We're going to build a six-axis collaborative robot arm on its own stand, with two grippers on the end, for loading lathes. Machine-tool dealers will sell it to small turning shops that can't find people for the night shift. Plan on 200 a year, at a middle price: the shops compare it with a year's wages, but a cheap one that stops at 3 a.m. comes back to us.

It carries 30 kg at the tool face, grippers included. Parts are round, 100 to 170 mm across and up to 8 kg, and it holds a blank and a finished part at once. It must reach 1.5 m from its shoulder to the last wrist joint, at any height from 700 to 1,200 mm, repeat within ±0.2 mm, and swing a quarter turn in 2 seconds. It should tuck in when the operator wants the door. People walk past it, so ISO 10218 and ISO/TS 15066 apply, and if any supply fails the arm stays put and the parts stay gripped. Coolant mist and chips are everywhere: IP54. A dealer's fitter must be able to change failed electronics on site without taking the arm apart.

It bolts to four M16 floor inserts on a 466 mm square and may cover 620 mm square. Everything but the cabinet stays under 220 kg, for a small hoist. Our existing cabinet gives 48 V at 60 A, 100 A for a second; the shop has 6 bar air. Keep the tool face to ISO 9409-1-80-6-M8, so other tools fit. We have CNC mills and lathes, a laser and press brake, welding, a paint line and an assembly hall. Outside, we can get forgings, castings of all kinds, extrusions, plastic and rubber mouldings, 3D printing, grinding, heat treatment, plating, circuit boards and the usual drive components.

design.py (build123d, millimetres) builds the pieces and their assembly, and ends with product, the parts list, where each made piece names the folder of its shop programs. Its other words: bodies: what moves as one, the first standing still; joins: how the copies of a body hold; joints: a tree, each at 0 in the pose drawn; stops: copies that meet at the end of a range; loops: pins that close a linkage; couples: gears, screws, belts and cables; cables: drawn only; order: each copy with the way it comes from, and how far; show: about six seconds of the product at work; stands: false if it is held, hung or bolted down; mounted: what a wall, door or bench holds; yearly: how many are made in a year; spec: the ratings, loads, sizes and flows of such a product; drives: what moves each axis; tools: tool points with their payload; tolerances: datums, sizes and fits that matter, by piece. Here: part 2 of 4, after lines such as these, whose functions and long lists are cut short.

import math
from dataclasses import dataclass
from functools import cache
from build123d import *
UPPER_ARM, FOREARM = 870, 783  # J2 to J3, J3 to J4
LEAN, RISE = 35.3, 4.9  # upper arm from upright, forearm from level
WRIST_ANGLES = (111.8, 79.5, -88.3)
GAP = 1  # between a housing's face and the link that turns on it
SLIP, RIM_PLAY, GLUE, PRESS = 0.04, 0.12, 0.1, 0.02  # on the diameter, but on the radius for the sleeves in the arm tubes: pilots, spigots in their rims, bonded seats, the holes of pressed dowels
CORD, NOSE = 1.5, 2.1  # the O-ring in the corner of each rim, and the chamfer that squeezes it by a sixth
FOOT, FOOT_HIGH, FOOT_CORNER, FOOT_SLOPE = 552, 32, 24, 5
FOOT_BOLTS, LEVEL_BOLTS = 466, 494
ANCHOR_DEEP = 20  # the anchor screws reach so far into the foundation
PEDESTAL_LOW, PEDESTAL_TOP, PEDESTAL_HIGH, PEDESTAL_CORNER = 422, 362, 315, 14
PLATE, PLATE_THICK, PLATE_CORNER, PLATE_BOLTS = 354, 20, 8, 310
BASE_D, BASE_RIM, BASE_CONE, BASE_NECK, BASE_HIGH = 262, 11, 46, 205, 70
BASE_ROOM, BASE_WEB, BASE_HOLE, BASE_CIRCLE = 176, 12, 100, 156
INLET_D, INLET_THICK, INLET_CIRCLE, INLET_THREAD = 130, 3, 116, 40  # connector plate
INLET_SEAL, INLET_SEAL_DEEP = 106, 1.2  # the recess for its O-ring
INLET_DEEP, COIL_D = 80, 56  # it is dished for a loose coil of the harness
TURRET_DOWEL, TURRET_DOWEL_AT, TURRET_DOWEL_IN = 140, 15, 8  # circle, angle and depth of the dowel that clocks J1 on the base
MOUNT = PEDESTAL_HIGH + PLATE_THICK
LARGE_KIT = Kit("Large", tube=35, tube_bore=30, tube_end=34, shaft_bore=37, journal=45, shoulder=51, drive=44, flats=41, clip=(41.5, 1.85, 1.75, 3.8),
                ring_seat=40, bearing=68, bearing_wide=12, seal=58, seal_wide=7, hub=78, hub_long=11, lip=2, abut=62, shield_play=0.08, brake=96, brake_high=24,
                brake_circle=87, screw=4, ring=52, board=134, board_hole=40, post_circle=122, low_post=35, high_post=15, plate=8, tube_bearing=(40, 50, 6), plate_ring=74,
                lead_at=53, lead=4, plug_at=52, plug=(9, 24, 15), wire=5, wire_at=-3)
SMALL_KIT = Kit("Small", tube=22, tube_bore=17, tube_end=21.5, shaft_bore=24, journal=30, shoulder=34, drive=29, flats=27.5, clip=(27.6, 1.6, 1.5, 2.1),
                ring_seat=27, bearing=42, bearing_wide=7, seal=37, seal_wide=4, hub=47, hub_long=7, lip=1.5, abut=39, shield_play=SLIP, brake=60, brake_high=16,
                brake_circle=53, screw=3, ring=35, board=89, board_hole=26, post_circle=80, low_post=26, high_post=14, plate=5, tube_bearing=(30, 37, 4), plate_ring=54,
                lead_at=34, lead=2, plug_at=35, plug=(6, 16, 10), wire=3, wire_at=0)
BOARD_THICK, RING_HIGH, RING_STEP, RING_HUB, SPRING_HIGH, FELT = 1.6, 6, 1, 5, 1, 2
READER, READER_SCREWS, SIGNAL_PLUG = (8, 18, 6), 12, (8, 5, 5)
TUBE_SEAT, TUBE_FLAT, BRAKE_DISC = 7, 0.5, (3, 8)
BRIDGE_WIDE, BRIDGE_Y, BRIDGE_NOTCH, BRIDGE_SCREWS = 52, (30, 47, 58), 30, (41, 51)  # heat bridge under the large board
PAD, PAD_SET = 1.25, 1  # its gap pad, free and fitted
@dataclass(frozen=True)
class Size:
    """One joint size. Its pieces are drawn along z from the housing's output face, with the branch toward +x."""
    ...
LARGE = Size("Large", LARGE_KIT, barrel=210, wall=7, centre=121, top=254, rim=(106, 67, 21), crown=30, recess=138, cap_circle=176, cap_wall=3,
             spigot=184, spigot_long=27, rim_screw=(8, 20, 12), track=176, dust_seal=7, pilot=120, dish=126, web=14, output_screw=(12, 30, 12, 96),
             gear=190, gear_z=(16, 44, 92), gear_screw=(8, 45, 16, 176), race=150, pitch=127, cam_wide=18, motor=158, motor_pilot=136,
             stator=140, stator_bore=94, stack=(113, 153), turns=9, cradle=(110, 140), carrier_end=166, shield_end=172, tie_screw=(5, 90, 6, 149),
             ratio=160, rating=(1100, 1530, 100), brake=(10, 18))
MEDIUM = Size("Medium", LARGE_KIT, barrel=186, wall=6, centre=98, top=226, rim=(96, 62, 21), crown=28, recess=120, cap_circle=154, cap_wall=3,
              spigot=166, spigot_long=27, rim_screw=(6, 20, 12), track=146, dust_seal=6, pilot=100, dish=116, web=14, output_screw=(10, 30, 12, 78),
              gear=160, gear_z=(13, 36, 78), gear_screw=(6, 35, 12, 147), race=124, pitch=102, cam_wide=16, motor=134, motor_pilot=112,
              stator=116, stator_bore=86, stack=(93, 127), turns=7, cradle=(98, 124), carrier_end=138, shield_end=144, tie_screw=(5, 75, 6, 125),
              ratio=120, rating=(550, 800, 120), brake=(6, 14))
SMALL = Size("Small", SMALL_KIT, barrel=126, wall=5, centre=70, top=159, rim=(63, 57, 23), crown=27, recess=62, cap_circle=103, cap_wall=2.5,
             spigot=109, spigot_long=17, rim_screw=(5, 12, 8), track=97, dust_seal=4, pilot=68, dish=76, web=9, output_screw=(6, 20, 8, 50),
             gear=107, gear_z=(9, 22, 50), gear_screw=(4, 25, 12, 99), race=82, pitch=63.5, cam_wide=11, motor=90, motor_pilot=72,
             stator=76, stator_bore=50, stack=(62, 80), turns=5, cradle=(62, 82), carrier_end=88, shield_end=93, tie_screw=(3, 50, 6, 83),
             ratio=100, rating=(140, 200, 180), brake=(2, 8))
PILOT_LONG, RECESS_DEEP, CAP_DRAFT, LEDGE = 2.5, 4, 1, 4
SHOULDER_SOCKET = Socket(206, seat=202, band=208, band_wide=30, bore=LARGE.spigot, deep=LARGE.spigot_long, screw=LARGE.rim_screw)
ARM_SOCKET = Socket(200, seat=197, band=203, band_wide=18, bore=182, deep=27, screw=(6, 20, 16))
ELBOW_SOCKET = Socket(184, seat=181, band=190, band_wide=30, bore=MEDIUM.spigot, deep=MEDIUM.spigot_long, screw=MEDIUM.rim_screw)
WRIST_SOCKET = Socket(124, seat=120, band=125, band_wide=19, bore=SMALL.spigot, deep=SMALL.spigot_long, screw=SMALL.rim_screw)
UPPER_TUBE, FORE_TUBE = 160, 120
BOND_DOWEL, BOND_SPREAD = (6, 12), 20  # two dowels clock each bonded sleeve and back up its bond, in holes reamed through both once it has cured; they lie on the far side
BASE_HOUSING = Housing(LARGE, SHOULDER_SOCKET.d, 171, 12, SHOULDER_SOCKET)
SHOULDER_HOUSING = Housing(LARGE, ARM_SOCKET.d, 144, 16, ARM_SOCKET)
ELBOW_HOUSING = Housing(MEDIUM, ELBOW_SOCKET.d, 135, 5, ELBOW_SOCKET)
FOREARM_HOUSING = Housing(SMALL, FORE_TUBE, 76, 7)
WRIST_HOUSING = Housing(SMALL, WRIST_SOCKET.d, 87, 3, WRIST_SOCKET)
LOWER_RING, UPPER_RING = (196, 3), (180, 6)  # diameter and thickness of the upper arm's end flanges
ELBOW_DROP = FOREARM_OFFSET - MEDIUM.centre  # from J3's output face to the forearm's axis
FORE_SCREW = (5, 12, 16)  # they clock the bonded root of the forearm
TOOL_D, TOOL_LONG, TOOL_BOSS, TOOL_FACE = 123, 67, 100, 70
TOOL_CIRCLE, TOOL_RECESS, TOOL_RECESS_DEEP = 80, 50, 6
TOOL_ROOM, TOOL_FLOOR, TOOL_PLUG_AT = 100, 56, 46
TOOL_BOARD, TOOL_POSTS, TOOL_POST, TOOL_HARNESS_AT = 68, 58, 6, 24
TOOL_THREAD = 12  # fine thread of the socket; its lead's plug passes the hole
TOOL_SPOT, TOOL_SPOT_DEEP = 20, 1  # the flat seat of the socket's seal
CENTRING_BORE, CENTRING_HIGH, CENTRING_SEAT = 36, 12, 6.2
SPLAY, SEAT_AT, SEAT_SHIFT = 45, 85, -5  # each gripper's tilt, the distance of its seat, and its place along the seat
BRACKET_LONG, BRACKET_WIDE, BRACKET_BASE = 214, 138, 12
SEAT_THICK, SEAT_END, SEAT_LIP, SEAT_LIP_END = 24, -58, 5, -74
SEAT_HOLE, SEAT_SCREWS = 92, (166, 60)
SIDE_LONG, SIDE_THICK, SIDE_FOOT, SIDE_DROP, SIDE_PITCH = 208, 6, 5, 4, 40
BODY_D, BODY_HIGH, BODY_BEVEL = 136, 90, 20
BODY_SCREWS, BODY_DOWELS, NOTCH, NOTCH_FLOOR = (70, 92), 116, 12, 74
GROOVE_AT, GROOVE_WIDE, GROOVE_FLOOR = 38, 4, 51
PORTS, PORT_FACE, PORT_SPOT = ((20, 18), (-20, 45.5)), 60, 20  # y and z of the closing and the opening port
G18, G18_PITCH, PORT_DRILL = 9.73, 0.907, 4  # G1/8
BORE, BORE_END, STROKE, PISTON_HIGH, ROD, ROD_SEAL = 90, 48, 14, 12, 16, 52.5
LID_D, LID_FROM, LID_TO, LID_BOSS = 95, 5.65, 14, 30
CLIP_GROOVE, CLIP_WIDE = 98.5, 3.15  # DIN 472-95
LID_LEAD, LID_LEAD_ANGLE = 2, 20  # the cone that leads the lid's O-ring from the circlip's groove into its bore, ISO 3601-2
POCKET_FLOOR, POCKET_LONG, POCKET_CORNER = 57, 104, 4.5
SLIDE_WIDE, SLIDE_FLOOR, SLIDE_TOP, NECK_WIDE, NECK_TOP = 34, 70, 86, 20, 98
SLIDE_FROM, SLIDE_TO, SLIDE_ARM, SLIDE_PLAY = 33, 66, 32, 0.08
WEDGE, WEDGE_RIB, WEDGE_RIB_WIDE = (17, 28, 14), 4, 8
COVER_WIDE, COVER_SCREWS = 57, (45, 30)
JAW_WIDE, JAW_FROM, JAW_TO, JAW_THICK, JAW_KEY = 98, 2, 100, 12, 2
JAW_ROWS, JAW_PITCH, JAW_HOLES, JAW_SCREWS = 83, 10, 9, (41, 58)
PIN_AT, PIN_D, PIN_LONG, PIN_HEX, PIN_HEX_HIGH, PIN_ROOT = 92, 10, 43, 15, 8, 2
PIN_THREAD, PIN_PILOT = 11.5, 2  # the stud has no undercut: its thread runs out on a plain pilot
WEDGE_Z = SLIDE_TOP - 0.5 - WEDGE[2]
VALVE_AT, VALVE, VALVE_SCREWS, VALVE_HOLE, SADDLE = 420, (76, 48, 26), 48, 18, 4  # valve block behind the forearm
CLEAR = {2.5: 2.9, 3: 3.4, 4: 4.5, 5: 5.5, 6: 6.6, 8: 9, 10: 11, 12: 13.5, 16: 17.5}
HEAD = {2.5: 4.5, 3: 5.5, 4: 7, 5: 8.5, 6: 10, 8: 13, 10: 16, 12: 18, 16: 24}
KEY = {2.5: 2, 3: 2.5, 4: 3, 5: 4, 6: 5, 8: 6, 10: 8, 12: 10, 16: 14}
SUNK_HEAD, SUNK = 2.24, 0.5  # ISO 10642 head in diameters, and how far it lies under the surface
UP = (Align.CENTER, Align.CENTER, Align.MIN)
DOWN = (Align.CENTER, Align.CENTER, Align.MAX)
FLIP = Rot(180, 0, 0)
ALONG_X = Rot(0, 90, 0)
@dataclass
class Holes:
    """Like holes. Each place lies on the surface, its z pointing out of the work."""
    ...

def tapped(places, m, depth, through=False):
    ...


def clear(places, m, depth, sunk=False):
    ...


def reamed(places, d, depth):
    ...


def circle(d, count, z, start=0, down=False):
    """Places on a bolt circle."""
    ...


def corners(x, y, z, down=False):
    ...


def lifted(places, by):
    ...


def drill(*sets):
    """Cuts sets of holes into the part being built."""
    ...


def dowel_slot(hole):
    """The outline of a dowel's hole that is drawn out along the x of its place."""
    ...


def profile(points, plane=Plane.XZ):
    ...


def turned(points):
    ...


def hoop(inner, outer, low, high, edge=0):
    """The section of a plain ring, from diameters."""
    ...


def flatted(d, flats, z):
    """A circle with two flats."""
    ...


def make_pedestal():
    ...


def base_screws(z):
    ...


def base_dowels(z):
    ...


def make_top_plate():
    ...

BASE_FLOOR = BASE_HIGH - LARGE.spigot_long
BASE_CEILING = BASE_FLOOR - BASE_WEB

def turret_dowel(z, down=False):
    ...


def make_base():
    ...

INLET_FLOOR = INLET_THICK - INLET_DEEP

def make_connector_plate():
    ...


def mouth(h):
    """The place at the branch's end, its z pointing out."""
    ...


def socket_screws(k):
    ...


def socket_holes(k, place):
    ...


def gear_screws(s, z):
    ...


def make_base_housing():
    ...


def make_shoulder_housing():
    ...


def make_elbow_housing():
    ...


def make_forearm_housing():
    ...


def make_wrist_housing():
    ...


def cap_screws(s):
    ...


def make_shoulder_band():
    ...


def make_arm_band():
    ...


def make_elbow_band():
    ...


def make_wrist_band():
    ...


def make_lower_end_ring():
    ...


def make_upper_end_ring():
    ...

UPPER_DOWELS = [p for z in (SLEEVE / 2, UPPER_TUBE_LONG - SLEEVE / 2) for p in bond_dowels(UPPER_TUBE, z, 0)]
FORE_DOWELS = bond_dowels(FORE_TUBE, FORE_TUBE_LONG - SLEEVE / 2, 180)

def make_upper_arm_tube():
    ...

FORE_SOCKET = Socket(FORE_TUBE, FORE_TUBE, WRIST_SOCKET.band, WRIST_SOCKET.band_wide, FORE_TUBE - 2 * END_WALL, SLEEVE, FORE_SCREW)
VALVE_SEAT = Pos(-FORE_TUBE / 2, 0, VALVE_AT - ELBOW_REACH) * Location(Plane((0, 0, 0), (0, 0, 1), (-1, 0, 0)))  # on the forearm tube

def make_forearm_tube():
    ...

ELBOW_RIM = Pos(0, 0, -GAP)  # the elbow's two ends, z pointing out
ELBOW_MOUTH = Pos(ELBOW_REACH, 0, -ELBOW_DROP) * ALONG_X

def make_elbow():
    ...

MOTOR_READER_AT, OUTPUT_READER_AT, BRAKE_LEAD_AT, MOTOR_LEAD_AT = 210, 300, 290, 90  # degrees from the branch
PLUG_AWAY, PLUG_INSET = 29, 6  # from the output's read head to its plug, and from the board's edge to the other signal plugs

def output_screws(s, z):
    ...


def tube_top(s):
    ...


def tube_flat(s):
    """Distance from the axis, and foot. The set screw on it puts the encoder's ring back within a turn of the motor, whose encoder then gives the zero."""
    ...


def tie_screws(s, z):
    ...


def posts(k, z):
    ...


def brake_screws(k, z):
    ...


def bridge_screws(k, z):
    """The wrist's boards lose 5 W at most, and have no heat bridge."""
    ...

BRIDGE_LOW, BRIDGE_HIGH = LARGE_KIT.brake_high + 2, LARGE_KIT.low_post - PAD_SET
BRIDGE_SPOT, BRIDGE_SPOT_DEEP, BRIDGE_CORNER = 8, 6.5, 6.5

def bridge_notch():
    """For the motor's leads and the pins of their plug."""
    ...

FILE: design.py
def reader_at(k, angle, z):
    return Rot(0, 0, angle) * Pos(k.ring / 2 + 0.5 + READER[0] / 2, 0, z)


def reader_screws(place):
    return [place * Pos(0, y * READER_SCREWS / 2) for y in (-1, 1)]


def cable_plate_holes(s):
    k = s.kit
    return [tapped(circle(s.cap_circle, 4, k.plate, 45), k.screw, k.plate, through=True), clear(posts(k, k.plate), k.screw, k.plate),
            tapped(reader_screws(reader_at(k, OUTPUT_READER_AT, k.plate)), 2.5, k.plate, through=True)]


def cable_plate_blank(s):
    # A ring with four arms that carry the cap; the ties that hold the harness to it are left out
    k, wide = s.kit, 3 * s.kit.screw
    with BuildSketch() as sketch:
        Circle(k.plate_ring / 2)
        for angle in (45, 135):
            SlotCenterToCenter(s.cap_circle, wide, rotation=angle)
        fillet([v for v in sketch.vertices() if math.hypot(v.X, v.Y) < k.plate_ring / 2 + 0.1 and min(abs(v.X), abs(v.Y)) > 1], 4)
        Circle(k.tube_bearing[1] / 2 - 1, mode=Mode.SUBTRACT)
    return sketch.sketch


def cable_plate(s):
    """It holds the output encoder's bearing and read head, so that the ring runs true to the head however the joint tilts."""
    _, outside, wide = s.kit.tube_bearing
    seat = (outside - PRESS) / 2
    with BuildPart() as part:
        extrude(cable_plate_blank(s), s.kit.plate)
        revolve(profile([(0, 0), (seat + 0.3, 0), (seat, 0.3), (seat, wide), (0, wide)]), Axis.Z, mode=Mode.SUBTRACT)
        drill(*cable_plate_holes(s))
    return part.part


def make_large_cable_plate():
    return cable_plate(LARGE)


def make_medium_cable_plate():
    return cable_plate(MEDIUM)


def make_small_cable_plate():
    return cable_plate(SMALL)


def power_pins(k, motor=False):
    """Where a plug's heavy pins lie along it."""
    return [-k.plug[1] / 3, 0, k.plug[1] / 3] if motor else [-0.3 * k.plug[1], 0.3 * k.plug[1]]


def pin_holes(k, plugs, motor=False):
    return Holes([Pos(*tuple((p * Pos(0, y)).position)[:2], BOARD_THICK) for p in plugs for y in power_pins(k, motor)], k.plug[0] / 3, BOARD_THICK)


def round_board(d, hole, screw_circle, screw, *pins):
    with BuildPart() as part:
        with BuildSketch():
            Circle(d / 2)
            if hole:
                Circle(hole / 2, mode=Mode.SUBTRACT)
            with Locations(*circle(screw_circle, 4, 0, 45)):
                Circle(screw / 2 + 0.15, mode=Mode.SUBTRACT)
        extrude(amount=BOARD_THICK)
        drill(*pins)
    return part.part


def drive_board(k):
    plugs = board_plugs(k)
    return round_board(k.board, k.board_hole, k.post_circle, k.screw, pin_holes(k, [plugs["bore"], plugs["branch"]]), pin_holes(k, [plugs["motor"]], motor=True))


def make_large_drive_board():
    return drive_board(LARGE_KIT)


def make_medium_drive_board():
    """The large board's outline, with the fuse of the wrist's supply."""
    return drive_board(LARGE_KIT)


def make_small_drive_board():
    return drive_board(SMALL_KIT)


def make_tool_board():
    return round_board(TOOL_BOARD, 0, TOOL_POSTS, 3, pin_holes(SMALL_KIT, [Pos(TOOL_HARNESS_AT, 0)]))


def board_plugs(k):
    """Where the plugs stand on a drive board: all on the side of the cap. A signal plug's lead leaves along its y."""
    at_edge = Pos(k.board / 2 - PLUG_INSET, 0, BOARD_THICK) * Rot(0, 0, -90)
    return {"bore": Rot(0, 0, 180) * Pos(k.plug_at, 0, BOARD_THICK), "branch": Pos(k.plug_at, 0, BOARD_THICK),
            "motor": Rot(0, 0, MOTOR_LEAD_AT) * Pos(k.lead_at, 0, BOARD_THICK),
            "brake": Rot(0, 0, BRAKE_LEAD_AT) * at_edge, "motor encoder": Rot(0, 0, MOTOR_READER_AT) * at_edge,
            "output encoder": reader_at(k, OUTPUT_READER_AT, BOARD_THICK) * Pos(0, -PLUG_AWAY)}


# ================================================================ tool flange and bracket
def tool_flange_profile():
    k = WRIST_SOCKET
    recess, band_end = -TOOL_FACE + TOOL_RECESS_DEEP, -GAP - k.band_wide
    return [(0, recess), (TOOL_RECESS / 2, recess), (TOOL_RECESS / 2, -TOOL_FACE, 0.5), (TOOL_BOSS / 2, -TOOL_FACE, 0.5), (TOOL_BOSS / 2, -TOOL_LONG),
            (TOOL_D / 2, -TOOL_LONG, 1), (TOOL_D / 2, band_end, 0.3), (k.seat / 2, band_end), (k.seat / 2, -GAP, 0.5), (k.bore / 2, -GAP, 1),
            (k.bore / 2, -GAP - k.deep), (TOOL_ROOM / 2, -GAP - k.deep), (TOOL_ROOM / 2, -TOOL_FLOOR), (0, -TOOL_FLOOR)]


TOOL_PLUG = Pos(-TOOL_D / 2 + TOOL_SPOT_DEEP, 0, -TOOL_PLUG_AT) * Rot(0, -90, 0)
TOOL_SEAT = Pos(0, 0, -TOOL_FACE) * FLIP  # the tool face, z pointing out


def tool_screws(z):
    return circle(TOOL_CIRCLE, 6, z, 30)


def tool_dowel(z):
    return circle(TOOL_CIRCLE, 1, z)


def tool_flange_holes():
    wall = (TOOL_D - TOOL_ROOM) / 2 + 1
    return [tapped([TOOL_SEAT * p for p in tool_screws(0)], 8, TOOL_FACE - TOOL_FLOOR, through=True), reamed([TOOL_SEAT * p for p in tool_dowel(0)], 8, 8),
            tapped(circle(TOOL_POSTS, 4, -TOOL_FLOOR, 45), 3, 6), socket_holes(WRIST_SOCKET, Pos(0, 0, -GAP)),
            Holes([TOOL_PLUG], TOOL_THREAD - 1, wall, TOOL_THREAD, wall, pitch=1)]


def tool_flange_spot():
    return Holes(lifted([TOOL_PLUG], TOOL_SPOT_DEEP), TOOL_SPOT, TOOL_SPOT_DEEP)


def make_tool_flange():
    with BuildPart() as part:
        revolve(profile(tool_flange_profile()), Axis.Z)
        drill(tool_flange_spot(), *tool_flange_holes())
    return part.part


def centring_ring_profile():
    return hoop(CENTRING_BORE, TOOL_RECESS - SLIP, 0, CENTRING_HIGH, 0.5)


def make_centring_ring():
    with BuildPart() as part:
        revolve(profile(centring_ring_profile()), Axis.Z)
    return part.part


def bracket_base_holes():
    return [clear(tool_screws(BRACKET_BASE), 8, BRACKET_BASE), reamed(tool_dowel(BRACKET_BASE), 8 - PRESS, BRACKET_BASE),
            clear(corners(*SEAT_SCREWS, BRACKET_BASE), 6, BRACKET_BASE)]


def make_bracket_base():
    with BuildPart() as part:
        Box(BRACKET_LONG, BRACKET_WIDE, BRACKET_BASE, align=UP)
        Cylinder(TOOL_RECESS / 2, CENTRING_SEAT, align=UP, mode=Mode.SUBTRACT)
        Cylinder(CENTRING_BORE / 2, BRACKET_BASE, align=UP, mode=Mode.SUBTRACT)
        drill(*bracket_base_holes())
    return part.part


SEAT = Rot(0, SPLAY, 0) * Pos(0, 0, SEAT_AT)  # the seat plate's upper face, from the tool face
APEX = SEAT_AT / math.cos(math.radians(SPLAY))


def seat_section():
    def on_seat(x, z):
        p = (SEAT.inverse() * Pos(x, 0, z)).position
        return p.X, p.Z

    end, under = BRACKET_LONG / 2, APEX * (1 - SEAT_THICK / SEAT_AT)
    return [(SEAT_LIP_END, 0), on_seat(end, APEX - end), on_seat(end, BRACKET_BASE), on_seat(under - BRACKET_BASE, BRACKET_BASE),
            (SEAT_END, -SEAT_THICK), (SEAT_END, -SEAT_LIP), (SEAT_LIP_END, -SEAT_LIP)]


def side_screws(side, out=0):
    return [Pos(k * SIDE_PITCH, side * (BRACKET_WIDE / 2 + out), -SEAT_THICK / 2) * Rot(-90 * side, 0, 0) for k in (-1, 0, 1)]


def body_dowels(z, down=False):
    return circle(BODY_DOWELS, 2, z, 90, down)


def seat_plate_holes():
    middle, feet = Pos(SEAT_SHIFT, 0), [p for p in corners(*SEAT_SCREWS, BRACKET_BASE, down=True) if p.position.X > 0]
    return [tapped([middle * p for p in corners(*BODY_SCREWS, 0)], 6, SEAT_THICK, through=True), tapped(side_screws(1) + side_screws(-1), 8, 14.5),
            tapped([SEAT.inverse() * p for p in feet], 6, 14.5), reamed([middle * body_dowels(0)[0]], 6, 5)]


def seat_slot():
    return Holes([Pos(SEAT_SHIFT, 0) * body_dowels(0)[1]], 6 + SLIP, 5)


def make_seat_plate():
    with BuildPart() as part:
        extrude(profile(seat_section()), BRACKET_WIDE / 2, both=True)
        with Locations((SEAT_SHIFT, 0)):
            Hole(SEAT_HOLE / 2)
        drill(*seat_plate_holes())
        extrude(dowel_slot(seat_slot()), -seat_slot().depth, mode=Mode.SUBTRACT)
    return part.part


def side_plate_blank():
    edge, notch, end = APEX * (1 - SIDE_DROP / SEAT_AT), -SEAT_END * APEX / SEAT_AT, SIDE_LONG / 2
    half = [(end, SIDE_FOOT), (end, edge - end), ((edge - notch) / 2, (edge + notch) / 2)]
    with BuildSketch() as outline:
        Polygon(*half, (0, notch), *[(-x, y) for x, y in reversed(half)], align=None)
        fillet(outline.vertices().filter_by_position(Axis.X, -1, 1), 6)
        fillet([v for v in outline.vertices() if abs(v.X) > 10], 2)
    return outline.sketch


def side_plate_holes():
    return [clear([Pos(side * (SEAT * p).position.X, (SEAT * p).position.Z, SIDE_THICK) for p in side_screws(1) for side in (-1, 1)], 8, SIDE_THICK)]


def make_side_plate():
    with BuildPart() as part:
        extrude(side_plate_blank(), SIDE_THICK)
        drill(*side_plate_holes())
    return part.part


# ================================================================ gripper; wedge, slides and O-rings run in grease
ROD_GROOVE, LID_GROOVE, PISTON_GROOVE = (19.4, 2.65), (92, 2.65), (84.9, 4)  # root diameter and width
ROD_RING, LID_RING, PISTON_RING = (15.5, 2), (92, 2), (84.5, 3)  # bore and cord
PISTON_Z, LID_SEAL = BORE_END - 1 - PISTON_HIGH, (LID_FROM + LID_TO) / 2
PISTON_SEAL, PISTON_SCREW_Z = PISTON_Z + 5, PISTON_Z + 9.5
LID_LEAD_D = LID_D + 2 * LID_LEAD * math.tan(math.radians(LID_LEAD_ANGLE))


def gripper_body_profile():
    rod, clip, seal = ROD / 2 + 0.05, LID_FROM - CLIP_WIDE, (ROD_SEAL - ROD_GROOVE[1] / 2, ROD_SEAL + ROD_GROOVE[1] / 2)
    return [(LID_D / 2, 0, 1), (BODY_D / 2, 0, 0.5), (BODY_D / 2, BODY_HIGH), (rod, BODY_HIGH), (rod, seal[1]), (ROD_GROOVE[0] / 2, seal[1]),
            (ROD_GROOVE[0] / 2, seal[0]), (rod, seal[0]), (rod, BORE_END, 0.5), (BORE / 2, BORE_END), (BORE / 2, LID_TO, 1), (LID_D / 2, LID_TO),
            (LID_D / 2, LID_FROM + LID_LEAD), (LID_LEAD_D / 2, LID_FROM), (CLIP_GROOVE / 2, LID_FROM), (CLIP_GROOVE / 2, clip), (LID_D / 2, clip)]


def ports(side):
    """The two air ports on one side; the spare pair is plugged."""
    return [Pos(side * PORT_FACE, y, z) * Rot(0, 90 * side, 0) for y, z in PORTS]


def cover_screws(z):
    return [Pos(x * COVER_SCREWS[0] / 2, y * COVER_SCREWS[1], z) for x in (-1, 1) for y in (-1.5, -0.5, 0.5, 1.5)]


def gripper_body_holes():
    both = ports(1) + ports(-1)
    return [clear(corners(*BODY_SCREWS, NOTCH_FLOOR), 6, NOTCH_FLOOR), tapped(cover_screws(SLIDE_TOP), 4, 10), reamed(body_dowels(0, down=True), 6 - PRESS, 8),
            Holes(both, 8.8, 10, G18, 8.5), Holes(both, PORT_DRILL, 23)]


def make_gripper_body():
    r = BODY_D / 2
    with BuildPart() as part:
        revolve(profile(gripper_body_profile()), Axis.Z)
        for side in (-1, 1):
            bevel = [(side * (r + 1), BODY_HIGH - BODY_BEVEL - 1), (side * (r + 1), BODY_HIGH + 1), (side * (r - BODY_BEVEL - 1), BODY_HIGH + 1)]
            extrude(profile(bevel), r, both=True, mode=Mode.SUBTRACT)
            with Locations(*ports(side)):
                Cylinder(PORT_SPOT / 2, 10, align=UP, mode=Mode.SUBTRACT)
        with Locations(*corners(2 * GROOVE_FLOOR + 10, 2 * GROOVE_AT, 0)):  # sensor grooves, left empty
            Box(10, GROOVE_WIDE, BODY_HIGH, align=UP, mode=Mode.SUBTRACT)
        for wide, floor in ((COVER_WIDE, SLIDE_TOP), (SLIDE_WIDE, SLIDE_FLOOR)):
            with Locations((0, 0, floor)):
                Box(wide, BODY_D + 2, BODY_HIGH, align=UP, mode=Mode.SUBTRACT)
        with BuildSketch(Plane.XY.offset(POCKET_FLOOR)):
            RectangleRounded(SLIDE_WIDE, POCKET_LONG, POCKET_CORNER)
        extrude(amount=SLIDE_FLOOR - POCKET_FLOOR, mode=Mode.SUBTRACT)
        with BuildSketch(Plane.XY.offset(NOTCH_FLOOR)):
            with Locations(*corners(BODY_SCREWS[0], BODY_SCREWS[1] + 30, 0)):
                SlotCenterToCenter(30, NOTCH, rotation=90)
        extrude(amount=BODY_HIGH, mode=Mode.SUBTRACT)
        drill(*gripper_body_holes())
    return part.part


def grooved(r, groove, z):
    """The four corners of an O-ring groove in a cylinder, going up."""
    return [(r, z - groove[1] / 2), (groove[0] / 2, z - groove[1] / 2), (groove[0] / 2, z + groove[1] / 2), (r, z + groove[1] / 2)]


def piston_profile():
    r, top = BORE / 2 - 0.05, PISTON_Z + PISTON_HIGH
    return [(7, PISTON_Z, 0.5), (r, PISTON_Z, 0.5), *grooved(r, PISTON_GROOVE, PISTON_SEAL), (r, top, 2), (LID_BOSS / 2, top), (LID_BOSS / 2, BORE_END),
            (ROD / 2, BORE_END), (ROD / 2, WEDGE_Z, 0.7), (CLEAR[8] / 2, WEDGE_Z), (CLEAR[8] / 2, PISTON_SCREW_Z), (7, PISTON_SCREW_Z)]


def make_piston():
    with BuildPart() as part:
        revolve(profile(piston_profile()), Axis.Z)
    return part.part


def cylinder_lid_profile():
    r, stop = LID_D / 2 - 0.04, PISTON_Z - STROKE
    return [(0, LID_FROM), (r, LID_FROM, 0.3), *grooved(r, LID_GROOVE, LID_SEAL), (r, LID_TO, 0.7), (LID_BOSS / 2, LID_TO), (LID_BOSS / 2, stop, 0.5), (0, stop)]


def make_cylinder_lid():
    with BuildPart() as part:
        revolve(profile(cylinder_lid_profile()), Axis.Z)
    return part.part


def slant(wide, middle, low, high):
    """A strip at 45 degrees in the plane of y and z, which crosses y = 0 at z = middle."""
    half = wide / math.sqrt(2)
    return [(low - middle - half, low), (low - middle + half, low), (high - middle + half, high), (high - middle - half, high)]


def wedge_holes():
    return [tapped([Pos(0, 0, WEDGE[2])], 8, WEDGE[2], through=True)]


def make_wedge():
    with BuildPart() as part:
        Box(*WEDGE, align=UP)
        for turn in (0, 180):
            side = Plane(Rot(0, 0, turn) * Plane.YZ.offset(WEDGE[0] / 2).location)
            extrude(profile(slant(WEDGE_RIB_WIDE, WEDGE[2] / 2, 0, WEDGE[2]), side), WEDGE_RIB, dir=side.z_dir)
        drill(*wedge_holes())
    return part.part


ARM_FACE = WEDGE[0] / 2 + SLIDE_PLAY  # the side of a slide's arm that faces the wedge


def slide_outline():
    low, floor, top = POCKET_FLOOR + SLIDE_PLAY / 2, SLIDE_FLOOR + SLIDE_PLAY / 2, SLIDE_TOP - 1.5 * SLIDE_PLAY
    return [(-SLIDE_ARM, low), (SLIDE_FROM, low), (SLIDE_FROM, floor), (SLIDE_TO, floor), (SLIDE_TO, top), (-SLIDE_ARM, top)]


def slide_groove():
    return slant(WEDGE_RIB_WIDE + SLIDE_PLAY, WEDGE_Z + WEDGE[2] / 2, POCKET_FLOOR - 1, SLIDE_TOP + 1)


def jaw_screws(z):
    return [Pos(0, y, z) for y in JAW_SCREWS]


def jaw_slide_holes():
    return [tapped(jaw_screws(NECK_TOP), 6, 14.5)]


def make_jaw_slide():
    half = (SLIDE_WIDE - SLIDE_PLAY) / 2
    with BuildPart() as part:
        extrude(profile(slide_outline(), Plane.YZ), half, both=True)
        with Locations((ARM_FACE, SLIDE_FROM)):
            Box(SLIDE_WIDE, BODY_D, NECK_TOP, align=(Align.MAX, Align.MAX, Align.MIN), mode=Mode.SUBTRACT)
        with Locations((0, (SLIDE_FROM + SLIDE_TO) / 2, NECK_TOP)):
            Box(NECK_WIDE, SLIDE_TO - SLIDE_FROM, NECK_TOP - SLIDE_FLOOR - 1, align=DOWN)
        extrude(profile(slide_groove(), Plane.YZ.offset(ARM_FACE)), WEDGE_RIB + 0.2, dir=(1, 0, 0), mode=Mode.SUBTRACT)
        drill(*jaw_slide_holes())
    return part.part


def guide_cover_blank():
    with BuildSketch() as sketch:
        Circle(BODY_D / 2)
        Rectangle(COVER_WIDE - 0.4, BODY_D, mode=Mode.INTERSECT)
        with Locations((0, SLIDE_FROM + 22), (0, -SLIDE_FROM - 22)):
            RectangleRounded(NECK_WIDE + 0.8, 50, 2, mode=Mode.SUBTRACT)
    return sketch.sketch


def guide_cover_holes():
    return [Holes(cover_screws(BODY_HIGH - SLIDE_TOP), CLEAR[4], BODY_HIGH - SLIDE_TOP, sink=9.36)]


def make_guide_cover():
    with BuildPart() as part:
        extrude(guide_cover_blank(), BODY_HIGH - SLIDE_TOP)
        drill(*guide_cover_holes())
    return part.part


JAW_SPOT, JAW_SPOT_DEEP, JAW_CORNER = 11, 6.5, 4


def pin_rows():
    return [Pos(x * JAW_ROWS / 2, PIN_AT - k * JAW_PITCH, JAW_THICK) for x in (-1, 1) for k in range(JAW_HOLES)]


def jaw_plate_holes():
    return [tapped(pin_rows(), 6, JAW_THICK, through=True), clear(jaw_screws(JAW_THICK), 6, JAW_THICK)]


def jaw_plate_spots():
    """For the screws' heads, and for the pins' pilots."""
    return [Holes(jaw_screws(JAW_THICK), JAW_SPOT, JAW_SPOT_DEEP), Holes(pin_rows(), 6.1, PIN_PILOT + 0.5)]


def make_jaw_plate():
    with BuildPart() as part:
        with BuildSketch():
            with Locations((0, (JAW_FROM + JAW_TO) / 2)):
                RectangleRounded(JAW_WIDE, JAW_TO - JAW_FROM, JAW_CORNER)
        extrude(amount=JAW_THICK)
        Box(NECK_WIDE + SLIP, 2 * JAW_TO + 2, JAW_KEY, align=UP, mode=Mode.SUBTRACT)
        drill(*jaw_plate_spots(), *jaw_plate_holes())
    return part.part


def pin_finger_profile():
    """At 630 N on its tip the pin's root bears 210 MPa and its seat 27 N m; set to 13.5 kN, the seat stays shut to 30 N m."""
    corner = PIN_HEX / math.sqrt(3) + 0.1
    return [(0, -PIN_THREAD), (3, -PIN_THREAD, 0.7), (3, 0), (corner, 0, 1.2), (corner, PIN_HEX_HIGH, 1.2), (PIN_D / 2, PIN_HEX_HIGH), (PIN_D / 2, PIN_LONG, 0.7), (0, PIN_LONG)]


def make_pin_finger():
    with BuildPart() as part:
        revolve(profile(pin_finger_profile()), Axis.Z)
        fillet(part.edges().filter_by(GeomType.CIRCLE).filter_by_position(Axis.Z, PIN_HEX_HIGH - 0.1, PIN_HEX_HIGH + 0.1).sort_by(SortBy.RADIUS)[0], PIN_ROOT)
        with BuildSketch():
            RegularPolygon(PIN_HEX / 2, 6, major_radius=False)
        extrude(amount=PIN_LONG, both=True, mode=Mode.INTERSECT)
    return part.part


def valve_saddle_holes():
    return [clear(circle(VALVE_SCREWS, 2, SADDLE), 5, 6), Holes([Pos(0, 0, SADDLE)], VALVE_HOLE, 6)]


def make_valve_saddle():
    with BuildPart() as part:
        with Locations((0, 0, SADDLE)):
            Box(*VALVE[:2], SADDLE + 6, align=DOWN)
        with Locations(Pos(0, 0, -FORE_TUBE / 2) * ALONG_X):
            Cylinder(FORE_TUBE / 2, VALVE[0], mode=Mode.SUBTRACT)
        drill(*valve_saddle_holes())
    return part.part


# ================================================================ bought parts
def keyed(solid, key, top, deep):
    """A screw with its hexagon socket."""
    with BuildPart() as part:
        add(solid)
        with BuildSketch(Plane.XY.offset(top)):
            RegularPolygon(key / 2, 6, major_radius=False)
        extrude(amount=-deep, mode=Mode.SUBTRACT)
    return part.part


@cache
def cap_screw(m, long):
    return keyed(turned([(0, -long), (m / 2, -long, m / 10), (m / 2, 0), (HEAD[m] / 2, 0), (HEAD[m] / 2, m, m / 10), (0, m)]), KEY[m], m, 0.55 * m)


@cache
def sunk_screw(m, long):
    head = SUNK_HEAD * m / 2
    return keyed(turned([(0, -long), (m / 2, -long, m / 10), (m / 2, m / 2 - head), (head, 0), (0, 0)]), 0.6 * m, 0, 0.4 * m)


def button_screw(m, long):
    head = [(0.875 * m, 0), (0.875 * m, 0.08 * m), (0.79 * m, 0.22 * m), (0.6 * m, 0.41 * m), (0.38 * m, 0.55 * m), (0, 0.55 * m)]
    return keyed(turned([(0, -long), (m / 2, -long, m / 10), (m / 2, 0), *head]), 0.625 * m, 0.55 * m, 0.3 * m)


SEAL_WASHER = (8.2, 11.9, 1)
WASHERS = {8: (8.4, 16, 1.6), 12: (13, 24, 2.5), 16: (17, 30, 3)}


def washer(m):
    return turned(hoop(*WASHERS[m][:2], 0, WASHERS[m][2]))


def dowel(d, long):
    return turned([(0, 0), (d / 2, 0, 0.5), (d / 2, long, 0.5), (0, long)])


def rim_ring(k):
    """Bore and cord of the O-ring in a rim's corner."""
    return k.bore - 2 * CORD, CORD


def o_ring(bore, cord):
    with BuildPart() as part:
        Torus((bore + cord) / 2, cord / 2)
    return part.part


def hexagon(flats, low, high, core):
    """A hexagon on a turned core."""
    with BuildPart() as part:
        with BuildSketch(Plane.XY.offset(low)):
            RegularPolygon(flats / 2, 6, major_radius=False)
        extrude(amount=high - low)
        revolve(profile(core), Axis.Z)
    return part.part


POST_STUD = {3: 4.5, 4: 5.5}


def post_thread(m, long):
    return min(2.5 * m, long - 1)


def standoff(m, long):
    with BuildPart() as part:
        add(hexagon(HEAD[m], 0, long, hoop(0, m, -POST_STUD[m], 0)))
        drill(Holes([Pos(0, 0, long)], m, post_thread(m, long)))
    return part.part


def race(s):
    """The line between the crossed roller bearing's rings, going up: the row of rollers stands on the inner ring."""
    front, back = s.gear_z[:2]
    middle, roller = (front + back) / 2, (back - front) / 4
    return [(s.race / 2, front), (s.race / 2, middle - roller), (s.race / 2 + roller, middle), (s.race / 2, middle + roller), (s.race / 2, back)]


def output_bearing_outer_ring(s):
    front, back = s.gear_z[0], s.spline_flange
    with BuildPart() as part:
        revolve(profile([*[(r + 0.05, min(z, back)) for r, z in race(s)], (s.gear / 2 - SLIP, back, 0.8), (s.gear / 2 - SLIP, front, 0.5)]), Axis.Z)
        drill(clear(gear_screws(s, front), s.gear_screw[0], back - front))
    return part.part


def inner_ring_holes(s):
    return Holes(output_screws(s, 0), s.output_screw[0], s.output_screw[1] - s.web + 3, s.output_screw[0])


def output_bearing_inner_ring(s):
    bore, pilot = s.kit.tube / 2 + 1.5, (s.pilot - SLIP) / 2
    with BuildPart() as part:
        revolve(profile([(bore, 0), (pilot, 0, 0.8), (pilot, s.gear_z[0]), *race(s), (bore, s.gear_z[1])]), Axis.Z)
        drill(inner_ring_holes(s))
    return part.part


def flexspline(s):
    bore, z, r, end = s.kit.tube / 2 + 1.5, s.gear_z[1], s.pitch / 2, s.cam_z + s.cam_wide
    return turned([(bore, z), (0.6 * r, z), (0.6 * r, z + 2), (r - 1, z + 2, 1), (r - 1, s.cam_z), (r, s.cam_z), (r, end), (r - 2, end), (r - 2, z + 3.2),
                   (0.6 * r, z + 3.2), (0.6 * r, z + 4), (bore, z + 4)])


def tie_holes(s):
    return Holes(tie_screws(s, s.gear_z[2]), s.tie_screw[0], s.tie_screw[1] - s.shield_end + s.gear_z[2] + 3, s.tie_screw[0])


def circular_spline(s):
    (_, front, back), r, end, pilot = s.gear_z, s.pitch / 2, s.cam_z + s.cam_wide, s.motor_pilot / 2
    with BuildPart() as part:
        revolve(profile([(r + 3, front + 1), (s.race / 2 + 1, front + 1), (s.race / 2 + 1, s.spline_flange), (s.gear / 2 - 0.5, s.spline_flange),
                         (s.gear / 2 - 0.5, front, 0.5), (s.motor / 2, front), (s.motor / 2, back, 0.5), (pilot + 2, back),
                         (pilot + 2, back - 1.2), (pilot, back - 1.2), (pilot, end), (r + 0.1, end), (r + 0.1, s.cam_z), (r + 3, s.cam_z)]), Axis.Z)
        drill(tie_holes(s), clear(gear_screws(s, s.spline_flange), s.gear_screw[0], front - s.spline_flange))
    return part.part


def wave_generator(s):
    k, r, low, high = s.kit, s.pitch / 2 - 2.1, s.cam_z, s.cam_z + s.cam_wide
    with BuildPart() as part:
        revolve(profile([(0, low), (r, low, 0.5), (r, high, 0.5), (0.85 * r, high), (0.85 * r, high - 3), (k.drive / 2 + 5, high - 3), (k.drive / 2 + 5, high), (0, high)]), Axis.Z)
        extrude(flatted(k.drive + SLIP, k.flats + SLIP, low), s.cam_wide, mode=Mode.SUBTRACT)
    return part.part


def stator(s):
    (low, high), bore, r = s.stack, s.stator_bore / 2, (s.stator - GLUE) / 2
    with BuildPart() as part:
        revolve(profile([(bore, low), (r, low, 0.6), (r, high), (bore, high)]), Axis.Z)
        coil = [(bore + 1.5, low - s.turns, 2), (r - 2, low - s.turns, 2), (r - 2, high + s.turns, 2), (bore + 1.5, high + s.turns, 2)]
        for k in range(18):
            revolve(profile(coil, Plane.XZ.rotated((0, 0, 20 * k + 1.5))), Axis.Z, 17)
    return part.part

def rotor(s):
    (low, high), r = s.stack, s.stator_bore / 2 - 0.6
    with BuildPart() as part:
        revolve(profile(hoop(s.kit.shoulder + GLUE, 2 * r, low, high, 0.4)), Axis.Z)
        with Locations(*circle(2 * r, 16, low)):  # gaps between the magnets
            Box(5, 1.5, high - low, align=UP, mode=Mode.SUBTRACT)
    return part.part


def ball_bearing(bore, outside, wide, outer):
    """One ring; the row of balls stands on the inner one."""
    section = (outside - bore) / 2
    with BuildPart() as part:
        sizes = (outside - 0.6 * section, outside) if outer else (bore, bore + 0.6 * section)
        revolve(profile(hoop(*sizes, 0, wide, 0.5 if section > 5 else 0.2)), Axis.Z)
        with Locations((0, 0, wide / 2)):
            Torus((outside + bore) / 4, 0.3 * section + 0.03 * outer, mode=Mode.SUBTRACT if outer else Mode.ADD)
    return part.part


def lip_seal(shaft, bore, wide):
    r, case = shaft / 2 - 0.4, bore / 2 + 0.15
    return turned([(r + 1.4, 0), (case, 0, 0.5), (case, wide), (case - 1.2, wide), (case - 1.2, 1.2), (r + 2, 1.2), (r + 1.2, wide - 1), (r, wide - 1.4)])


def wire_bush(k):
    """A rubber grommet in the wire tube's end, so that no cable runs over its edge."""
    bore, r, collar = k.tube_bore / 2 - 1.2, k.tube_bore / 2 + 0.3, k.tube_end / 2 - 0.1
    return turned([(bore, -6), (r, -6, 0.6), (r, 0), (collar, 0), (collar, 1.2), (bore, 1.2, 0.8)])


def felt_sizes(k):
    return k.tube - 1, k.tube + 9


def felt_ring(k):
    """Turns with the rotor and wipes the wire tube, so that no grease creeps to the brake."""
    return turned(hoop(*felt_sizes(k), 0, FELT))


def gap_pad():
    with BuildPart() as part:
        with Locations((0, (BRIDGE_Y[0] + BRIDGE_Y[1]) / 2, BRIDGE_HIGH)):
            Box(BRIDGE_WIDE, BRIDGE_Y[1] - BRIDGE_Y[0], PAD, align=UP)
        extrude(bridge_notch(), BRIDGE_HIGH + PAD, mode=Mode.SUBTRACT)
    return part.part


def shaft_circlip(k):
    root, _, thick, _ = k.clip
    with BuildPart() as part:
        with BuildSketch():
            with Locations((0, 0.8)):
                Circle(root / 2 + 3.2)
            Circle(root / 2 + 0.02, mode=Mode.SUBTRACT)
            with Locations((0, -root / 2)):
                Rectangle(4, 10, mode=Mode.SUBTRACT)
        extrude(amount=-thick)
    return part.part


def wave_spring(k):
    return turned(hoop(k.bearing - 0.5 * (k.bearing - k.journal) / 2 - 1, k.bearing - 0.8, 0, SPRING_HIGH))


def brake_threads(k):
    return Holes(reader_screws(reader_at(k, MOTOR_READER_AT, k.brake_high)), 2.5, 6, 2.5)


def brake(k):
    bore, slot, (low, high) = k.drive / 2 + 1, k.brake_circle / 2 - 3.5, BRAKE_DISC
    with BuildPart() as part:
        revolve(profile([(k.abut / 2, 0), (k.brake / 2, 0, 0.5), (k.brake / 2, k.brake_high, 0.5), (bore, k.brake_high), (bore, high + 0.1), (slot, high + 0.1),
                         (slot, low - 0.1), (k.abut / 2, low - 0.1)]), Axis.Z)
        drill(clear(brake_screws(k, k.brake_high), k.screw, k.brake_high), brake_threads(k))
    return part.part


def brake_disc(k):
    low, high = BRAKE_DISC
    with BuildPart() as part:
        revolve(profile(hoop(0, k.brake_circle - 8, low, high)), Axis.Z)
        extrude(flatted(k.drive + SLIP, k.flats + SLIP, low), high - low, mode=Mode.SUBTRACT)
    return part.part


def motor_encoder_ring(k):
    return turned(hoop(k.ring_seat + GLUE, k.ring, 0, RING_HIGH, 0.3))


SET_SCREW = (3, 4)


def hub_thread(k):
    hub = k.tube_bearing[0]
    return Holes([Pos(hub / 2, 0, k.ring_long - RING_HUB / 2) * ALONG_X], SET_SCREW[0], (hub - k.tube_end) / 2 + 0.3, SET_SCREW[0])


def output_encoder_ring(k):
    """With its bearing and the cable plate it comes off as one when the board under it is changed."""
    bore, hub, step = k.tube_end / 2, k.tube_bearing[0] / 2 + 0.005, RING_HIGH + RING_STEP
    with BuildPart() as part:
        revolve(profile([(bore, 0), (k.ring / 2, 0, 0.3), (k.ring / 2, RING_HIGH, 0.3), (hub + 1, RING_HIGH), (hub + 1, step), (hub, step), (hub, k.ring_long, 0.3),
                         (bore, k.ring_long)]), Axis.Z)
        drill(hub_thread(k))
    return part.part


def set_screw(m, long):
    return keyed(turned([(0, -long), (m / 2, -long, 0.12 * m), (m / 2, 0), (0, 0)]), m / 2, 0, m / 2)


def read_head():
    with BuildPart() as part:
        Box(*READER, align=UP)
        drill(clear(reader_screws(Pos(0, 0, READER[2])), 2.5, READER[2]))
    return part.part


def plug(x, y, z):
    with BuildPart() as part:
        Box(x, y, 0.6 * z, align=UP)
        Box(x - 1.2, y - 1.2, z, align=UP)
        chamfer(part.edges().filter_by(Axis.Z).group_by(Axis.Y)[0], 0.8)
    return part.part


def base_connector():
    r = INLET_THREAD / 2
    return turned([(0, -22), (r - 4, -22), (r - 4, -38), (r - 1, -38, 1), (r - 1, -14), (r, -14), (r, 0), (r + 4, 0), (r + 4, 4, 1), (0, 4)])


def connector_nut():
    with BuildPart() as part:
        with BuildSketch():
            RegularPolygon(23, 6, major_radius=False)
            Circle(INLET_THREAD / 2, mode=Mode.SUBTRACT)
        extrude(amount=5)
    return part.part


def tool_socket():
    r = TOOL_THREAD / 2
    with BuildPart() as part:
        add(hexagon(14, 0, 3, [(0, -12), (r, -12), (r, 1), (5, 1), (5, 10), (8, 10), (8, 17, 1), (0, 17)]))
        with Locations((0, 0, 17)):  # the slot in its cap
            Box(1.2, 16, 1.2, align=DOWN, mode=Mode.SUBTRACT)
    return part.part


UNION_LONG = 32


def line_union(d):
    """A push-in union for the hose, or a plug and socket for the valves' cable."""
    r, half = d / 2, UNION_LONG / 2
    return turned([(0, 0), (r, 0, 1), (r, 1 - half), (r - 1, 1 - half), (r - 1, -1 - half), (r, -1 - half), (r, -UNION_LONG, 1), (0, -UNION_LONG)])


ADAPTER_HIGH, ELBOW_HIGH, ELBOW_LONG = 25, 19, 16  # air fittings
PILOT_HOSE, PILOT_AT, PILOT_OUT = 4, 15, 13  # the check valves' pilot hose, and the height and reach of its push-in ports


def port_extension():
    with BuildPart() as part:
        add(hexagon(16, 0, ADAPTER_HIGH, hoop(0, G18, -7, 0)))
        with Locations(Pos(0, 0, PILOT_AT) * Rot(90, 0, 0)):  # the pilot hose's port, drawn closed
            Cylinder(4, PILOT_OUT, align=UP)
        drill(Holes([Pos(0, 0, ADAPTER_HIGH)], PORT_DRILL, ADAPTER_HIGH + 7, G18, 7.5))
    return part.part


def air_elbow():
    outlet = Pos(0, 0, ELBOW_HIGH) * Rot(-90, 0, 0)
    with BuildPart() as part:
        add(hexagon(14, 0, 8, [(0, -6), (G18 / 2, -6), (G18 / 2, 1), (5.5, 1), (5.5, ELBOW_HIGH + 6, 2), (0, ELBOW_HIGH + 6)]))
        with Locations(outlet):
            add(turned([(0, 0), (5, 0), (5, ELBOW_LONG - 3), (6, ELBOW_LONG - 3), (6, ELBOW_LONG), (0, ELBOW_LONG)]))
        drill(Holes([Pos(0, 0, -6) * FLIP], PORT_DRILL, ELBOW_HIGH + 9), Holes([outlet * Pos(0, 0, ELBOW_LONG)], 3.5, ELBOW_LONG))
    return part.part


def check_valve():
    """It stands in the closing port in place of an extension. It is drawn open, with the button of its hand vent toward the jaws."""
    with BuildPart() as part:
        add(port_extension())
        with Locations(Pos(0, 0, PILOT_AT) * Rot(0, -90, 0) * Pos(0, 0, 6)):
            Cylinder(3, 5, align=UP)
    return part.part


def port_plug():
    return keyed(turned([(0, -7), (G18 / 2, -7), (G18 / 2, 0), (7, 0), (7, 3, 0.5), (0, 3)]), 5, 3, 4)


def circlip():
    with BuildPart() as part:
        with BuildSketch():
            Circle(CLIP_GROOVE / 2 - 0.02)
            with Locations((1.2, 0)):
                Circle(LID_D / 2 - 4.5, mode=Mode.SUBTRACT)
            with Locations((LID_D / 2, 0)):
                Rectangle(20, 24, mode=Mode.SUBTRACT)
        extrude(amount=3)
    return part.part


def valve_outlets():
    """They face the elbow."""
    return [Pos(-VALVE[0] / 2, y * VALVE[1] / 4, z * VALVE[2] / 4) * Rot(0, -90, 0) for z in (1, 3) for y in (-1, 1)]


def valve_block():
    with BuildPart() as part:
        Box(*VALVE, align=UP)
        with Locations(*valve_outlets()):
            Cylinder(6, 8, align=UP)
        drill(clear(circle(VALVE_SCREWS, 2, VALVE[2]), 5, VALVE[2]))
    return part.part


# ================================================================ where everything stands
@dataclass(frozen=True, eq=False)
class Joint:
    name: str
    size: Size
    frame: Location  # of the housing
    angle: float  # of the output against the housing
    case: str  # the link that carries the housing
    link: str  # the link that carries the output
    limits: tuple

    @property
    def output(self):
        return self.frame * Rot(0, 0, self.angle)


def docked(h):
    """The output face of the joint that enters this housing's branch."""
    return mouth(h) * Pos(0, 0, GAP)


FOUNDATION = Pos(0, 0, ANCHOR_DEEP)
BASE = FOUNDATION * Pos(0, 0, MOUNT)
FOLD = 90 + LEAN - RISE
# The ranges are the joints' own: the controller keeps the links off each other and off the pedestal.
J1 = Joint("base", LARGE, BASE * Pos(0, 0, BASE_HIGH + GAP) * Rot(0, 0, -90), 90, "turret", "pedestal", (-360, 360))
J2 = Joint("shoulder", LARGE, J1.frame * docked(BASE_HOUSING) * Rot(0, 0, 180 - LEAN), LEAN - 180, "upper arm", "turret", (LEAN - 360, LEAN + 360))
J3 = Joint("elbow", MEDIUM, J2.frame * Pos(UPPER_ARM, 0, LARGE.centre + MEDIUM.centre) * Rot(0, 180, 0), 180 - FOLD, "upper arm", "forearm",
           (FOLD - 160, FOLD + 160))
WRIST_LIMITS = [(-360 - a, 360 - a) for a in WRIST_ANGLES]
J4 = Joint("wrist 1", SMALL, J3.output * Pos(FOREARM, 0, -ELBOW_DROP) * Rot(90, 0, 180) * Pos(0, 0, -SMALL.centre), WRIST_ANGLES[0], "forearm", "first wrist",
           WRIST_LIMITS[0])
J5 = Joint("wrist 2", SMALL, J4.output * docked(WRIST_HOUSING).inverse(), WRIST_ANGLES[1], "first wrist", "second wrist", WRIST_LIMITS[1])
J6 = Joint("wrist 3", SMALL, J5.output * docked(WRIST_HOUSING).inverse(), WRIST_ANGLES[2], "second wrist", "tool", WRIST_LIMITS[2])
JOINTS = [J1, J2, J3, J4, J5, J6]
HOUSINGS = {J1: BASE_HOUSING, J2: SHOULDER_HOUSING, J3: ELBOW_HOUSING, J4: FOREARM_HOUSING, J5: WRIST_HOUSING, J6: WRIST_HOUSING}
J1_RIM, J2_RIM, J3_RIM, J5_RIM, J6_RIM = (j.frame * mouth(HOUSINGS[j]) for j in (J1, J2, J3, J5, J6))
ELBOW_SEAT, FORE_SEAT, TOOL_RIM = J3.output * ELBOW_RIM, J3.output * ELBOW_MOUTH, J6.output * Pos(0, 0, -GAP)
INLET = BASE * Pos(0, 0, BASE_CEILING - INLET_THICK)
UPPER_SEAT = J2_RIM * Pos(0, 0, LOWER_RING[1])
BOND_PLACES = [UPPER_SEAT * p for p in UPPER_DOWELS] + [FORE_SEAT * p for p in FORE_DOWELS]
VALVES = FORE_SEAT * VALVE_SEAT * Pos(0, 0, SADDLE)
TOOL = J6.output * TOOL_SEAT
TOOL_CARD = J6.output * Pos(0, 0, TOOL_POST - TOOL_FLOOR)
TOOL_PLUGS = {"harness": Pos(TOOL_HARNESS_AT, 0, BOARD_THICK), "socket": Pos(-TOOL_BOARD / 2 + 6, 0, BOARD_THICK) * Rot(0, 0, 90)}
SEATS = [TOOL * Rot(0, 0, turn) * SEAT for turn in (0, 180)]
GRIPPERS = [seat * Pos(SEAT_SHIFT, 0) for seat in SEATS]
JAWS = [g * Rot(0, 0, turn) for g in GRIPPERS for turn in (0, 180)]
AIR_ELBOWS = [g * p * Pos(0, 0, ADAPTER_HIGH) for g in GRIPPERS for p in ports(1)]
ONCE = [Pos()]


def at(z):
    return [Pos(0, 0, z)]


# Each part of a joint: what it moves with, whether it goes by the joint's size or its kit or is the same in all, and its places.
PARTS = {
    "bearing outer ring": ("case", "size", lambda s: ONCE),
    "bearing inner ring": ("output", "size", lambda s: ONCE),
    "circular spline": ("case", "size", lambda s: ONCE),
    "flexspline": ("output", "size", lambda s: ONCE),
    "wave generator": ("rotor", "size", lambda s: ONCE),
    "gear screw": ("case", "size", lambda s: gear_screws(s, s.gear_z[0])),
    "gear O-ring": ("case", "size", lambda s: at(s.gear_z[2] - 0.6)),
    "dust seal": ("case", "size", lambda s: ONCE),
    "output flange": ("output", "size", lambda s: ONCE),
    "output screw": ("output", "size", lambda s: output_screws(s, -s.web)),
    "wire tube": ("output", "size", lambda s: ONCE),
    "motor carrier": ("case", "size", lambda s: ONCE),
    "stator": ("case", "size", lambda s: ONCE),
    "rotor": ("rotor", "size", lambda s: ONCE),
    "rotor shaft": ("rotor", "size", lambda s: ONCE),
    "end shield": ("case", "size", lambda s: ONCE),
    "tie screw": ("case", "size", lambda s: tie_screws(s, s.shield_end)),
    "cable plate": ("case", "size", lambda s: at(s.plate_z)),
    "gasket": ("case", "size", lambda s: ONCE),
    "cap": ("case", "size", lambda s: ONCE),
    "brake": ("case", "size", lambda s: at(s.shield_end)),
    "brake disc": ("rotor", "size", lambda s: at(s.shield_end)),
    "drive board": ("case", "size", lambda s: at(s.board_z)),
    "shaft seal": ("case", "kit", lambda s: [Pos(0, 0, s.hub_front + s.kit.lip + s.kit.seal_wide) * FLIP]),  # its lip faces the gear's grease
    "ball bearing outer": ("case", "kit", lambda s: at(s.front_bearing) + at(s.rear_bearing)),
    "ball bearing inner": ("rotor", "kit", lambda s: at(s.front_bearing) + at(s.rear_bearing)),
    "circlip": ("rotor", "kit", lambda s: at(s.cam_z) + at(s.shield_end + s.kit.clip[2])),
    "wave spring": ("case", "kit", lambda s: at(s.spring_z)),
    "brake screw": ("case", "kit", lambda s: brake_screws(s.kit, s.brake_end)),
    "motor encoder ring": ("rotor", "kit", lambda s: at(s.brake_end + 0.5)),
    "felt ring": ("rotor", "kit", lambda s: at(s.brake_end + 0.5 + RING_HIGH)),
    "output encoder ring": ("output", "kit", lambda s: at(tube_top(s) - s.kit.ring_long)),
    "tube bearing outer": ("case", "kit", lambda s: at(s.plate_z)),
    "tube bearing inner": ("output", "kit", lambda s: at(s.plate_z)),
    "Encoder set screw": ("output", "all", lambda s: [Pos(tube_flat(s)[0] + SET_SCREW[1], 0, tube_top(s) - RING_HUB / 2) * ALONG_X]),
    "wire bush": ("output", "kit", lambda s: at(tube_top(s))),
    "heat bridge": ("case", "kit", lambda s: at(s.shield_end) * (s.kit is LARGE_KIT)),
    "gap pad": ("case", "kit", lambda s: at(s.shield_end) * (s.kit is LARGE_KIT)),
    "bridge screw": ("case", "kit", lambda s: bridge_screws(s.kit, s.shield_end + BRIDGE_HIGH - BRIDGE_SPOT_DEEP)),
    "board standoff": ("case", "kit", lambda s: posts(s.kit, s.shield_end)),
    "plate standoff": ("case", "kit", lambda s: posts(s.kit, s.board_z + BOARD_THICK)),
    "plate screw": ("case", "kit", lambda s: posts(s.kit, s.plate_z + s.kit.plate)),
    "cap screw": ("case", "kit", cap_screws),
    "harness plug": ("case", "kit", lambda s: [Pos(0, 0, s.board_z) * board_plugs(s.kit)[p] for p in ("bore", "branch")]),
    "motor plug": ("case", "kit", lambda s: [Pos(0, 0, s.board_z) * board_plugs(s.kit)["motor"]]),
    "Signal plug": ("case", "all", lambda s: [Pos(0, 0, s.board_z) * board_plugs(s.kit)[p] for p in ("brake", "motor encoder", "output encoder")]),
    "Encoder read head": ("case", "all", lambda s: read_heads(s)),
    "Read head screw": ("case", "all", lambda s: [p for head in read_heads(s) for p in reader_screws(head * Pos(0, 0, READER[2]))]),
}


def read_heads(s):
    """One stands on the brake, the other hangs under the cable plate."""
    return [reader_at(s.kit, MOTOR_READER_AT, s.brake_end), reader_at(s.kit, OUTPUT_READER_AT, s.plate_z) * FLIP]


def crest(s):
    """Height of the cables where they pass under the cap."""
    return s.top - RECESS_DEEP - s.cap_wall - 0.7 * s.kit.wire


BEND, HOSE, VALVE_CABLE, SIGNAL_LEAD = 3.2, 6, 4, 2  # least radius in diameters, and diameters
LINE_SIDES = {J1: 1, J2: -1, J3: -1}  # on which side of the harness the air hose runs; the valves' cable takes the other


def union_at(j, side):
    """The top of a union. Hose and valve cable part there, so that a board or a joint comes off without them."""
    s = j.size
    return j.frame * Pos(s.motor / 2 + s.wall + 3, 20 * side * LINE_SIDES[j], crest(s) - BEND * HOSE - 2)


def sharing(owner):
    return [j for j in JOINTS if owner in (None, j.size, j.size.kit)]


def fitted(owner, part, shape):
    """The copies of one part in all joints of a size or kit."""
    moves, _, places = PARTS[part]
    return [(j.output if moves == "output" else j.frame) * p * shape for j in sharing(owner) for p in places(j.size)]


def copies(frames, places, shape):
    return [f * p * shape for f in frames for p in places]


def rim_screws(k):
    return lifted(socket_screws(k), -SUNK)


def rim_corner(k):
    return at(0.3 * NOSE - k.deep)


def motor_plug(k):
    return k.plug[0] - 1, k.plug[1], k.plug[2]


BRAKE_SCREW, PLATE_SCREW, CAP_SCREW = {3: 20, 4: 30}, {3: 10, 4: 16}, {3: 6, 4: 8}  # lengths, by thread
BRIDGE_SCREW, INLET_RING = (4, 35), (INLET_SEAL - 2 * CORD, CORD)

if __name__ == "__main__":
    L, M, S, LK, SK = LARGE, MEDIUM, SMALL, LARGE_KIT, SMALL_KIT
    wrist_band, signal_plug, small_plug = make_wrist_band(), plug(*SIGNAL_PLUG), plug(*SK.plug)
    assembly = Compound(children=[
        FOUNDATION * make_pedestal(),  # Pedestal-1
        *copies([FOUNDATION], corners(FOOT_BOLTS, FOOT_BOLTS, FOOT_HIGH) + corners(PLATE_BOLTS, PLATE_BOLTS, MOUNT), washer(16)),  # Pedestal washer
        *copies([FOUNDATION], corners(FOOT_BOLTS, FOOT_BOLTS, FOOT_HIGH + WASHERS[16][2]), cap_screw(16, 55)),  # Anchor screw
        FOUNDATION * Pos(0, 0, PEDESTAL_HIGH) * make_top_plate(),  # Top plate-1
        *copies([BASE], corners(PLATE_BOLTS, PLATE_BOLTS, WASHERS[16][2]), cap_screw(16, 50)),  # Top plate screw
        BASE * make_base(),  # Base-1
        *copies([BASE], base_dowels(-BASE_RIM + 1), dowel(10, 24)),  # Base dowel
        *copies([BASE], base_screws(BASE_RIM), washer(12)),  # Base washer
        *copies([BASE], base_screws(BASE_RIM + WASHERS[12][2]), cap_screw(12, 30)),  # Base screw
        *copies([BASE], circle(BASE_CIRCLE, 12, BASE_CEILING, down=True), cap_screw(10, 30)),  # Turret screw
        *copies([BASE], turret_dowel(BASE_FLOOR - TURRET_DOWEL_IN), dowel(8, 2 * TURRET_DOWEL_IN)),  # Turret dowel
        BASE * Pos(0, 0, BASE_CEILING + INLET_SEAL_DEEP / 2) * o_ring(*INLET_RING),  # Inlet O-ring-1
        INLET * make_connector_plate(),  # Connector plate-1
        *copies([INLET], circle(INLET_CIRCLE, 4, 0, 45, down=True), cap_screw(4, 12)),  # Connector plate screw
        INLET * Pos(0, 0, INLET_FLOOR) * base_connector(),  # Base connector-1
        INLET * Pos(0, 0, -INLET_DEEP - 5) * connector_nut(),  # Connector nut-1

        J1.frame * make_base_housing(),  # Base housing-1
        *copies([J1_RIM], rim_screws(SHOULDER_SOCKET), sunk_screw(*L.rim_screw[:2])),  # Shoulder rim screw
        *copies([BASE * Pos(0, 0, BASE_HIGH), J1_RIM], rim_corner(SHOULDER_SOCKET), o_ring(*rim_ring(SHOULDER_SOCKET))),  # Shoulder O-ring
        J1_RIM * make_shoulder_band(),  # Shoulder band-1
        J2.frame * make_shoulder_housing(),  # Shoulder housing-1
        J2_RIM * make_lower_end_ring(),  # Lower end ring-1
        J2_RIM * make_arm_band(),  # Arm band-1
        UPPER_SEAT * make_upper_arm_tube(),  # Upper arm tube-1
        J3_RIM * make_upper_end_ring(),  # Upper end ring-1
        J3.frame * make_elbow_housing(),  # Elbow housing-1
        *copies([J2_RIM], rim_screws(ARM_SOCKET), sunk_screw(*ARM_SOCKET.screw[:2])),  # Arm rim screw
        *copies([J2_RIM], rim_corner(ARM_SOCKET), o_ring(*rim_ring(ARM_SOCKET))),  # Arm O-ring
        *copies([J3_RIM, ELBOW_SEAT], rim_screws(ELBOW_SOCKET), sunk_screw(*M.rim_screw[:2])),  # Elbow rim screw
        *copies([J3_RIM, ELBOW_SEAT], rim_corner(ELBOW_SOCKET), o_ring(*rim_ring(ELBOW_SOCKET))),  # Elbow O-ring
        *copies([J3_RIM, ELBOW_SEAT], ONCE, make_elbow_band()),  # Elbow band
        J3.output * make_elbow(),  # Elbow-1
        FORE_SEAT * make_forearm_tube(),  # Forearm tube-1
        *copies([FORE_SEAT * FLIP], rim_screws(FORE_SOCKET), sunk_screw(*FORE_SCREW[:2])),  # Forearm screw
        FORE_SEAT * FLIP * wrist_band,  # Forearm band-1
        J4.frame * make_forearm_housing(),  # Forearm housing-1
        *copies(ONCE, lifted(BOND_PLACES, -BOND_DOWEL[1]), dowel(*BOND_DOWEL)),  # Bond dowel
        *copies([J5.frame, J6.frame], ONCE, make_wrist_housing()),  # Wrist housing
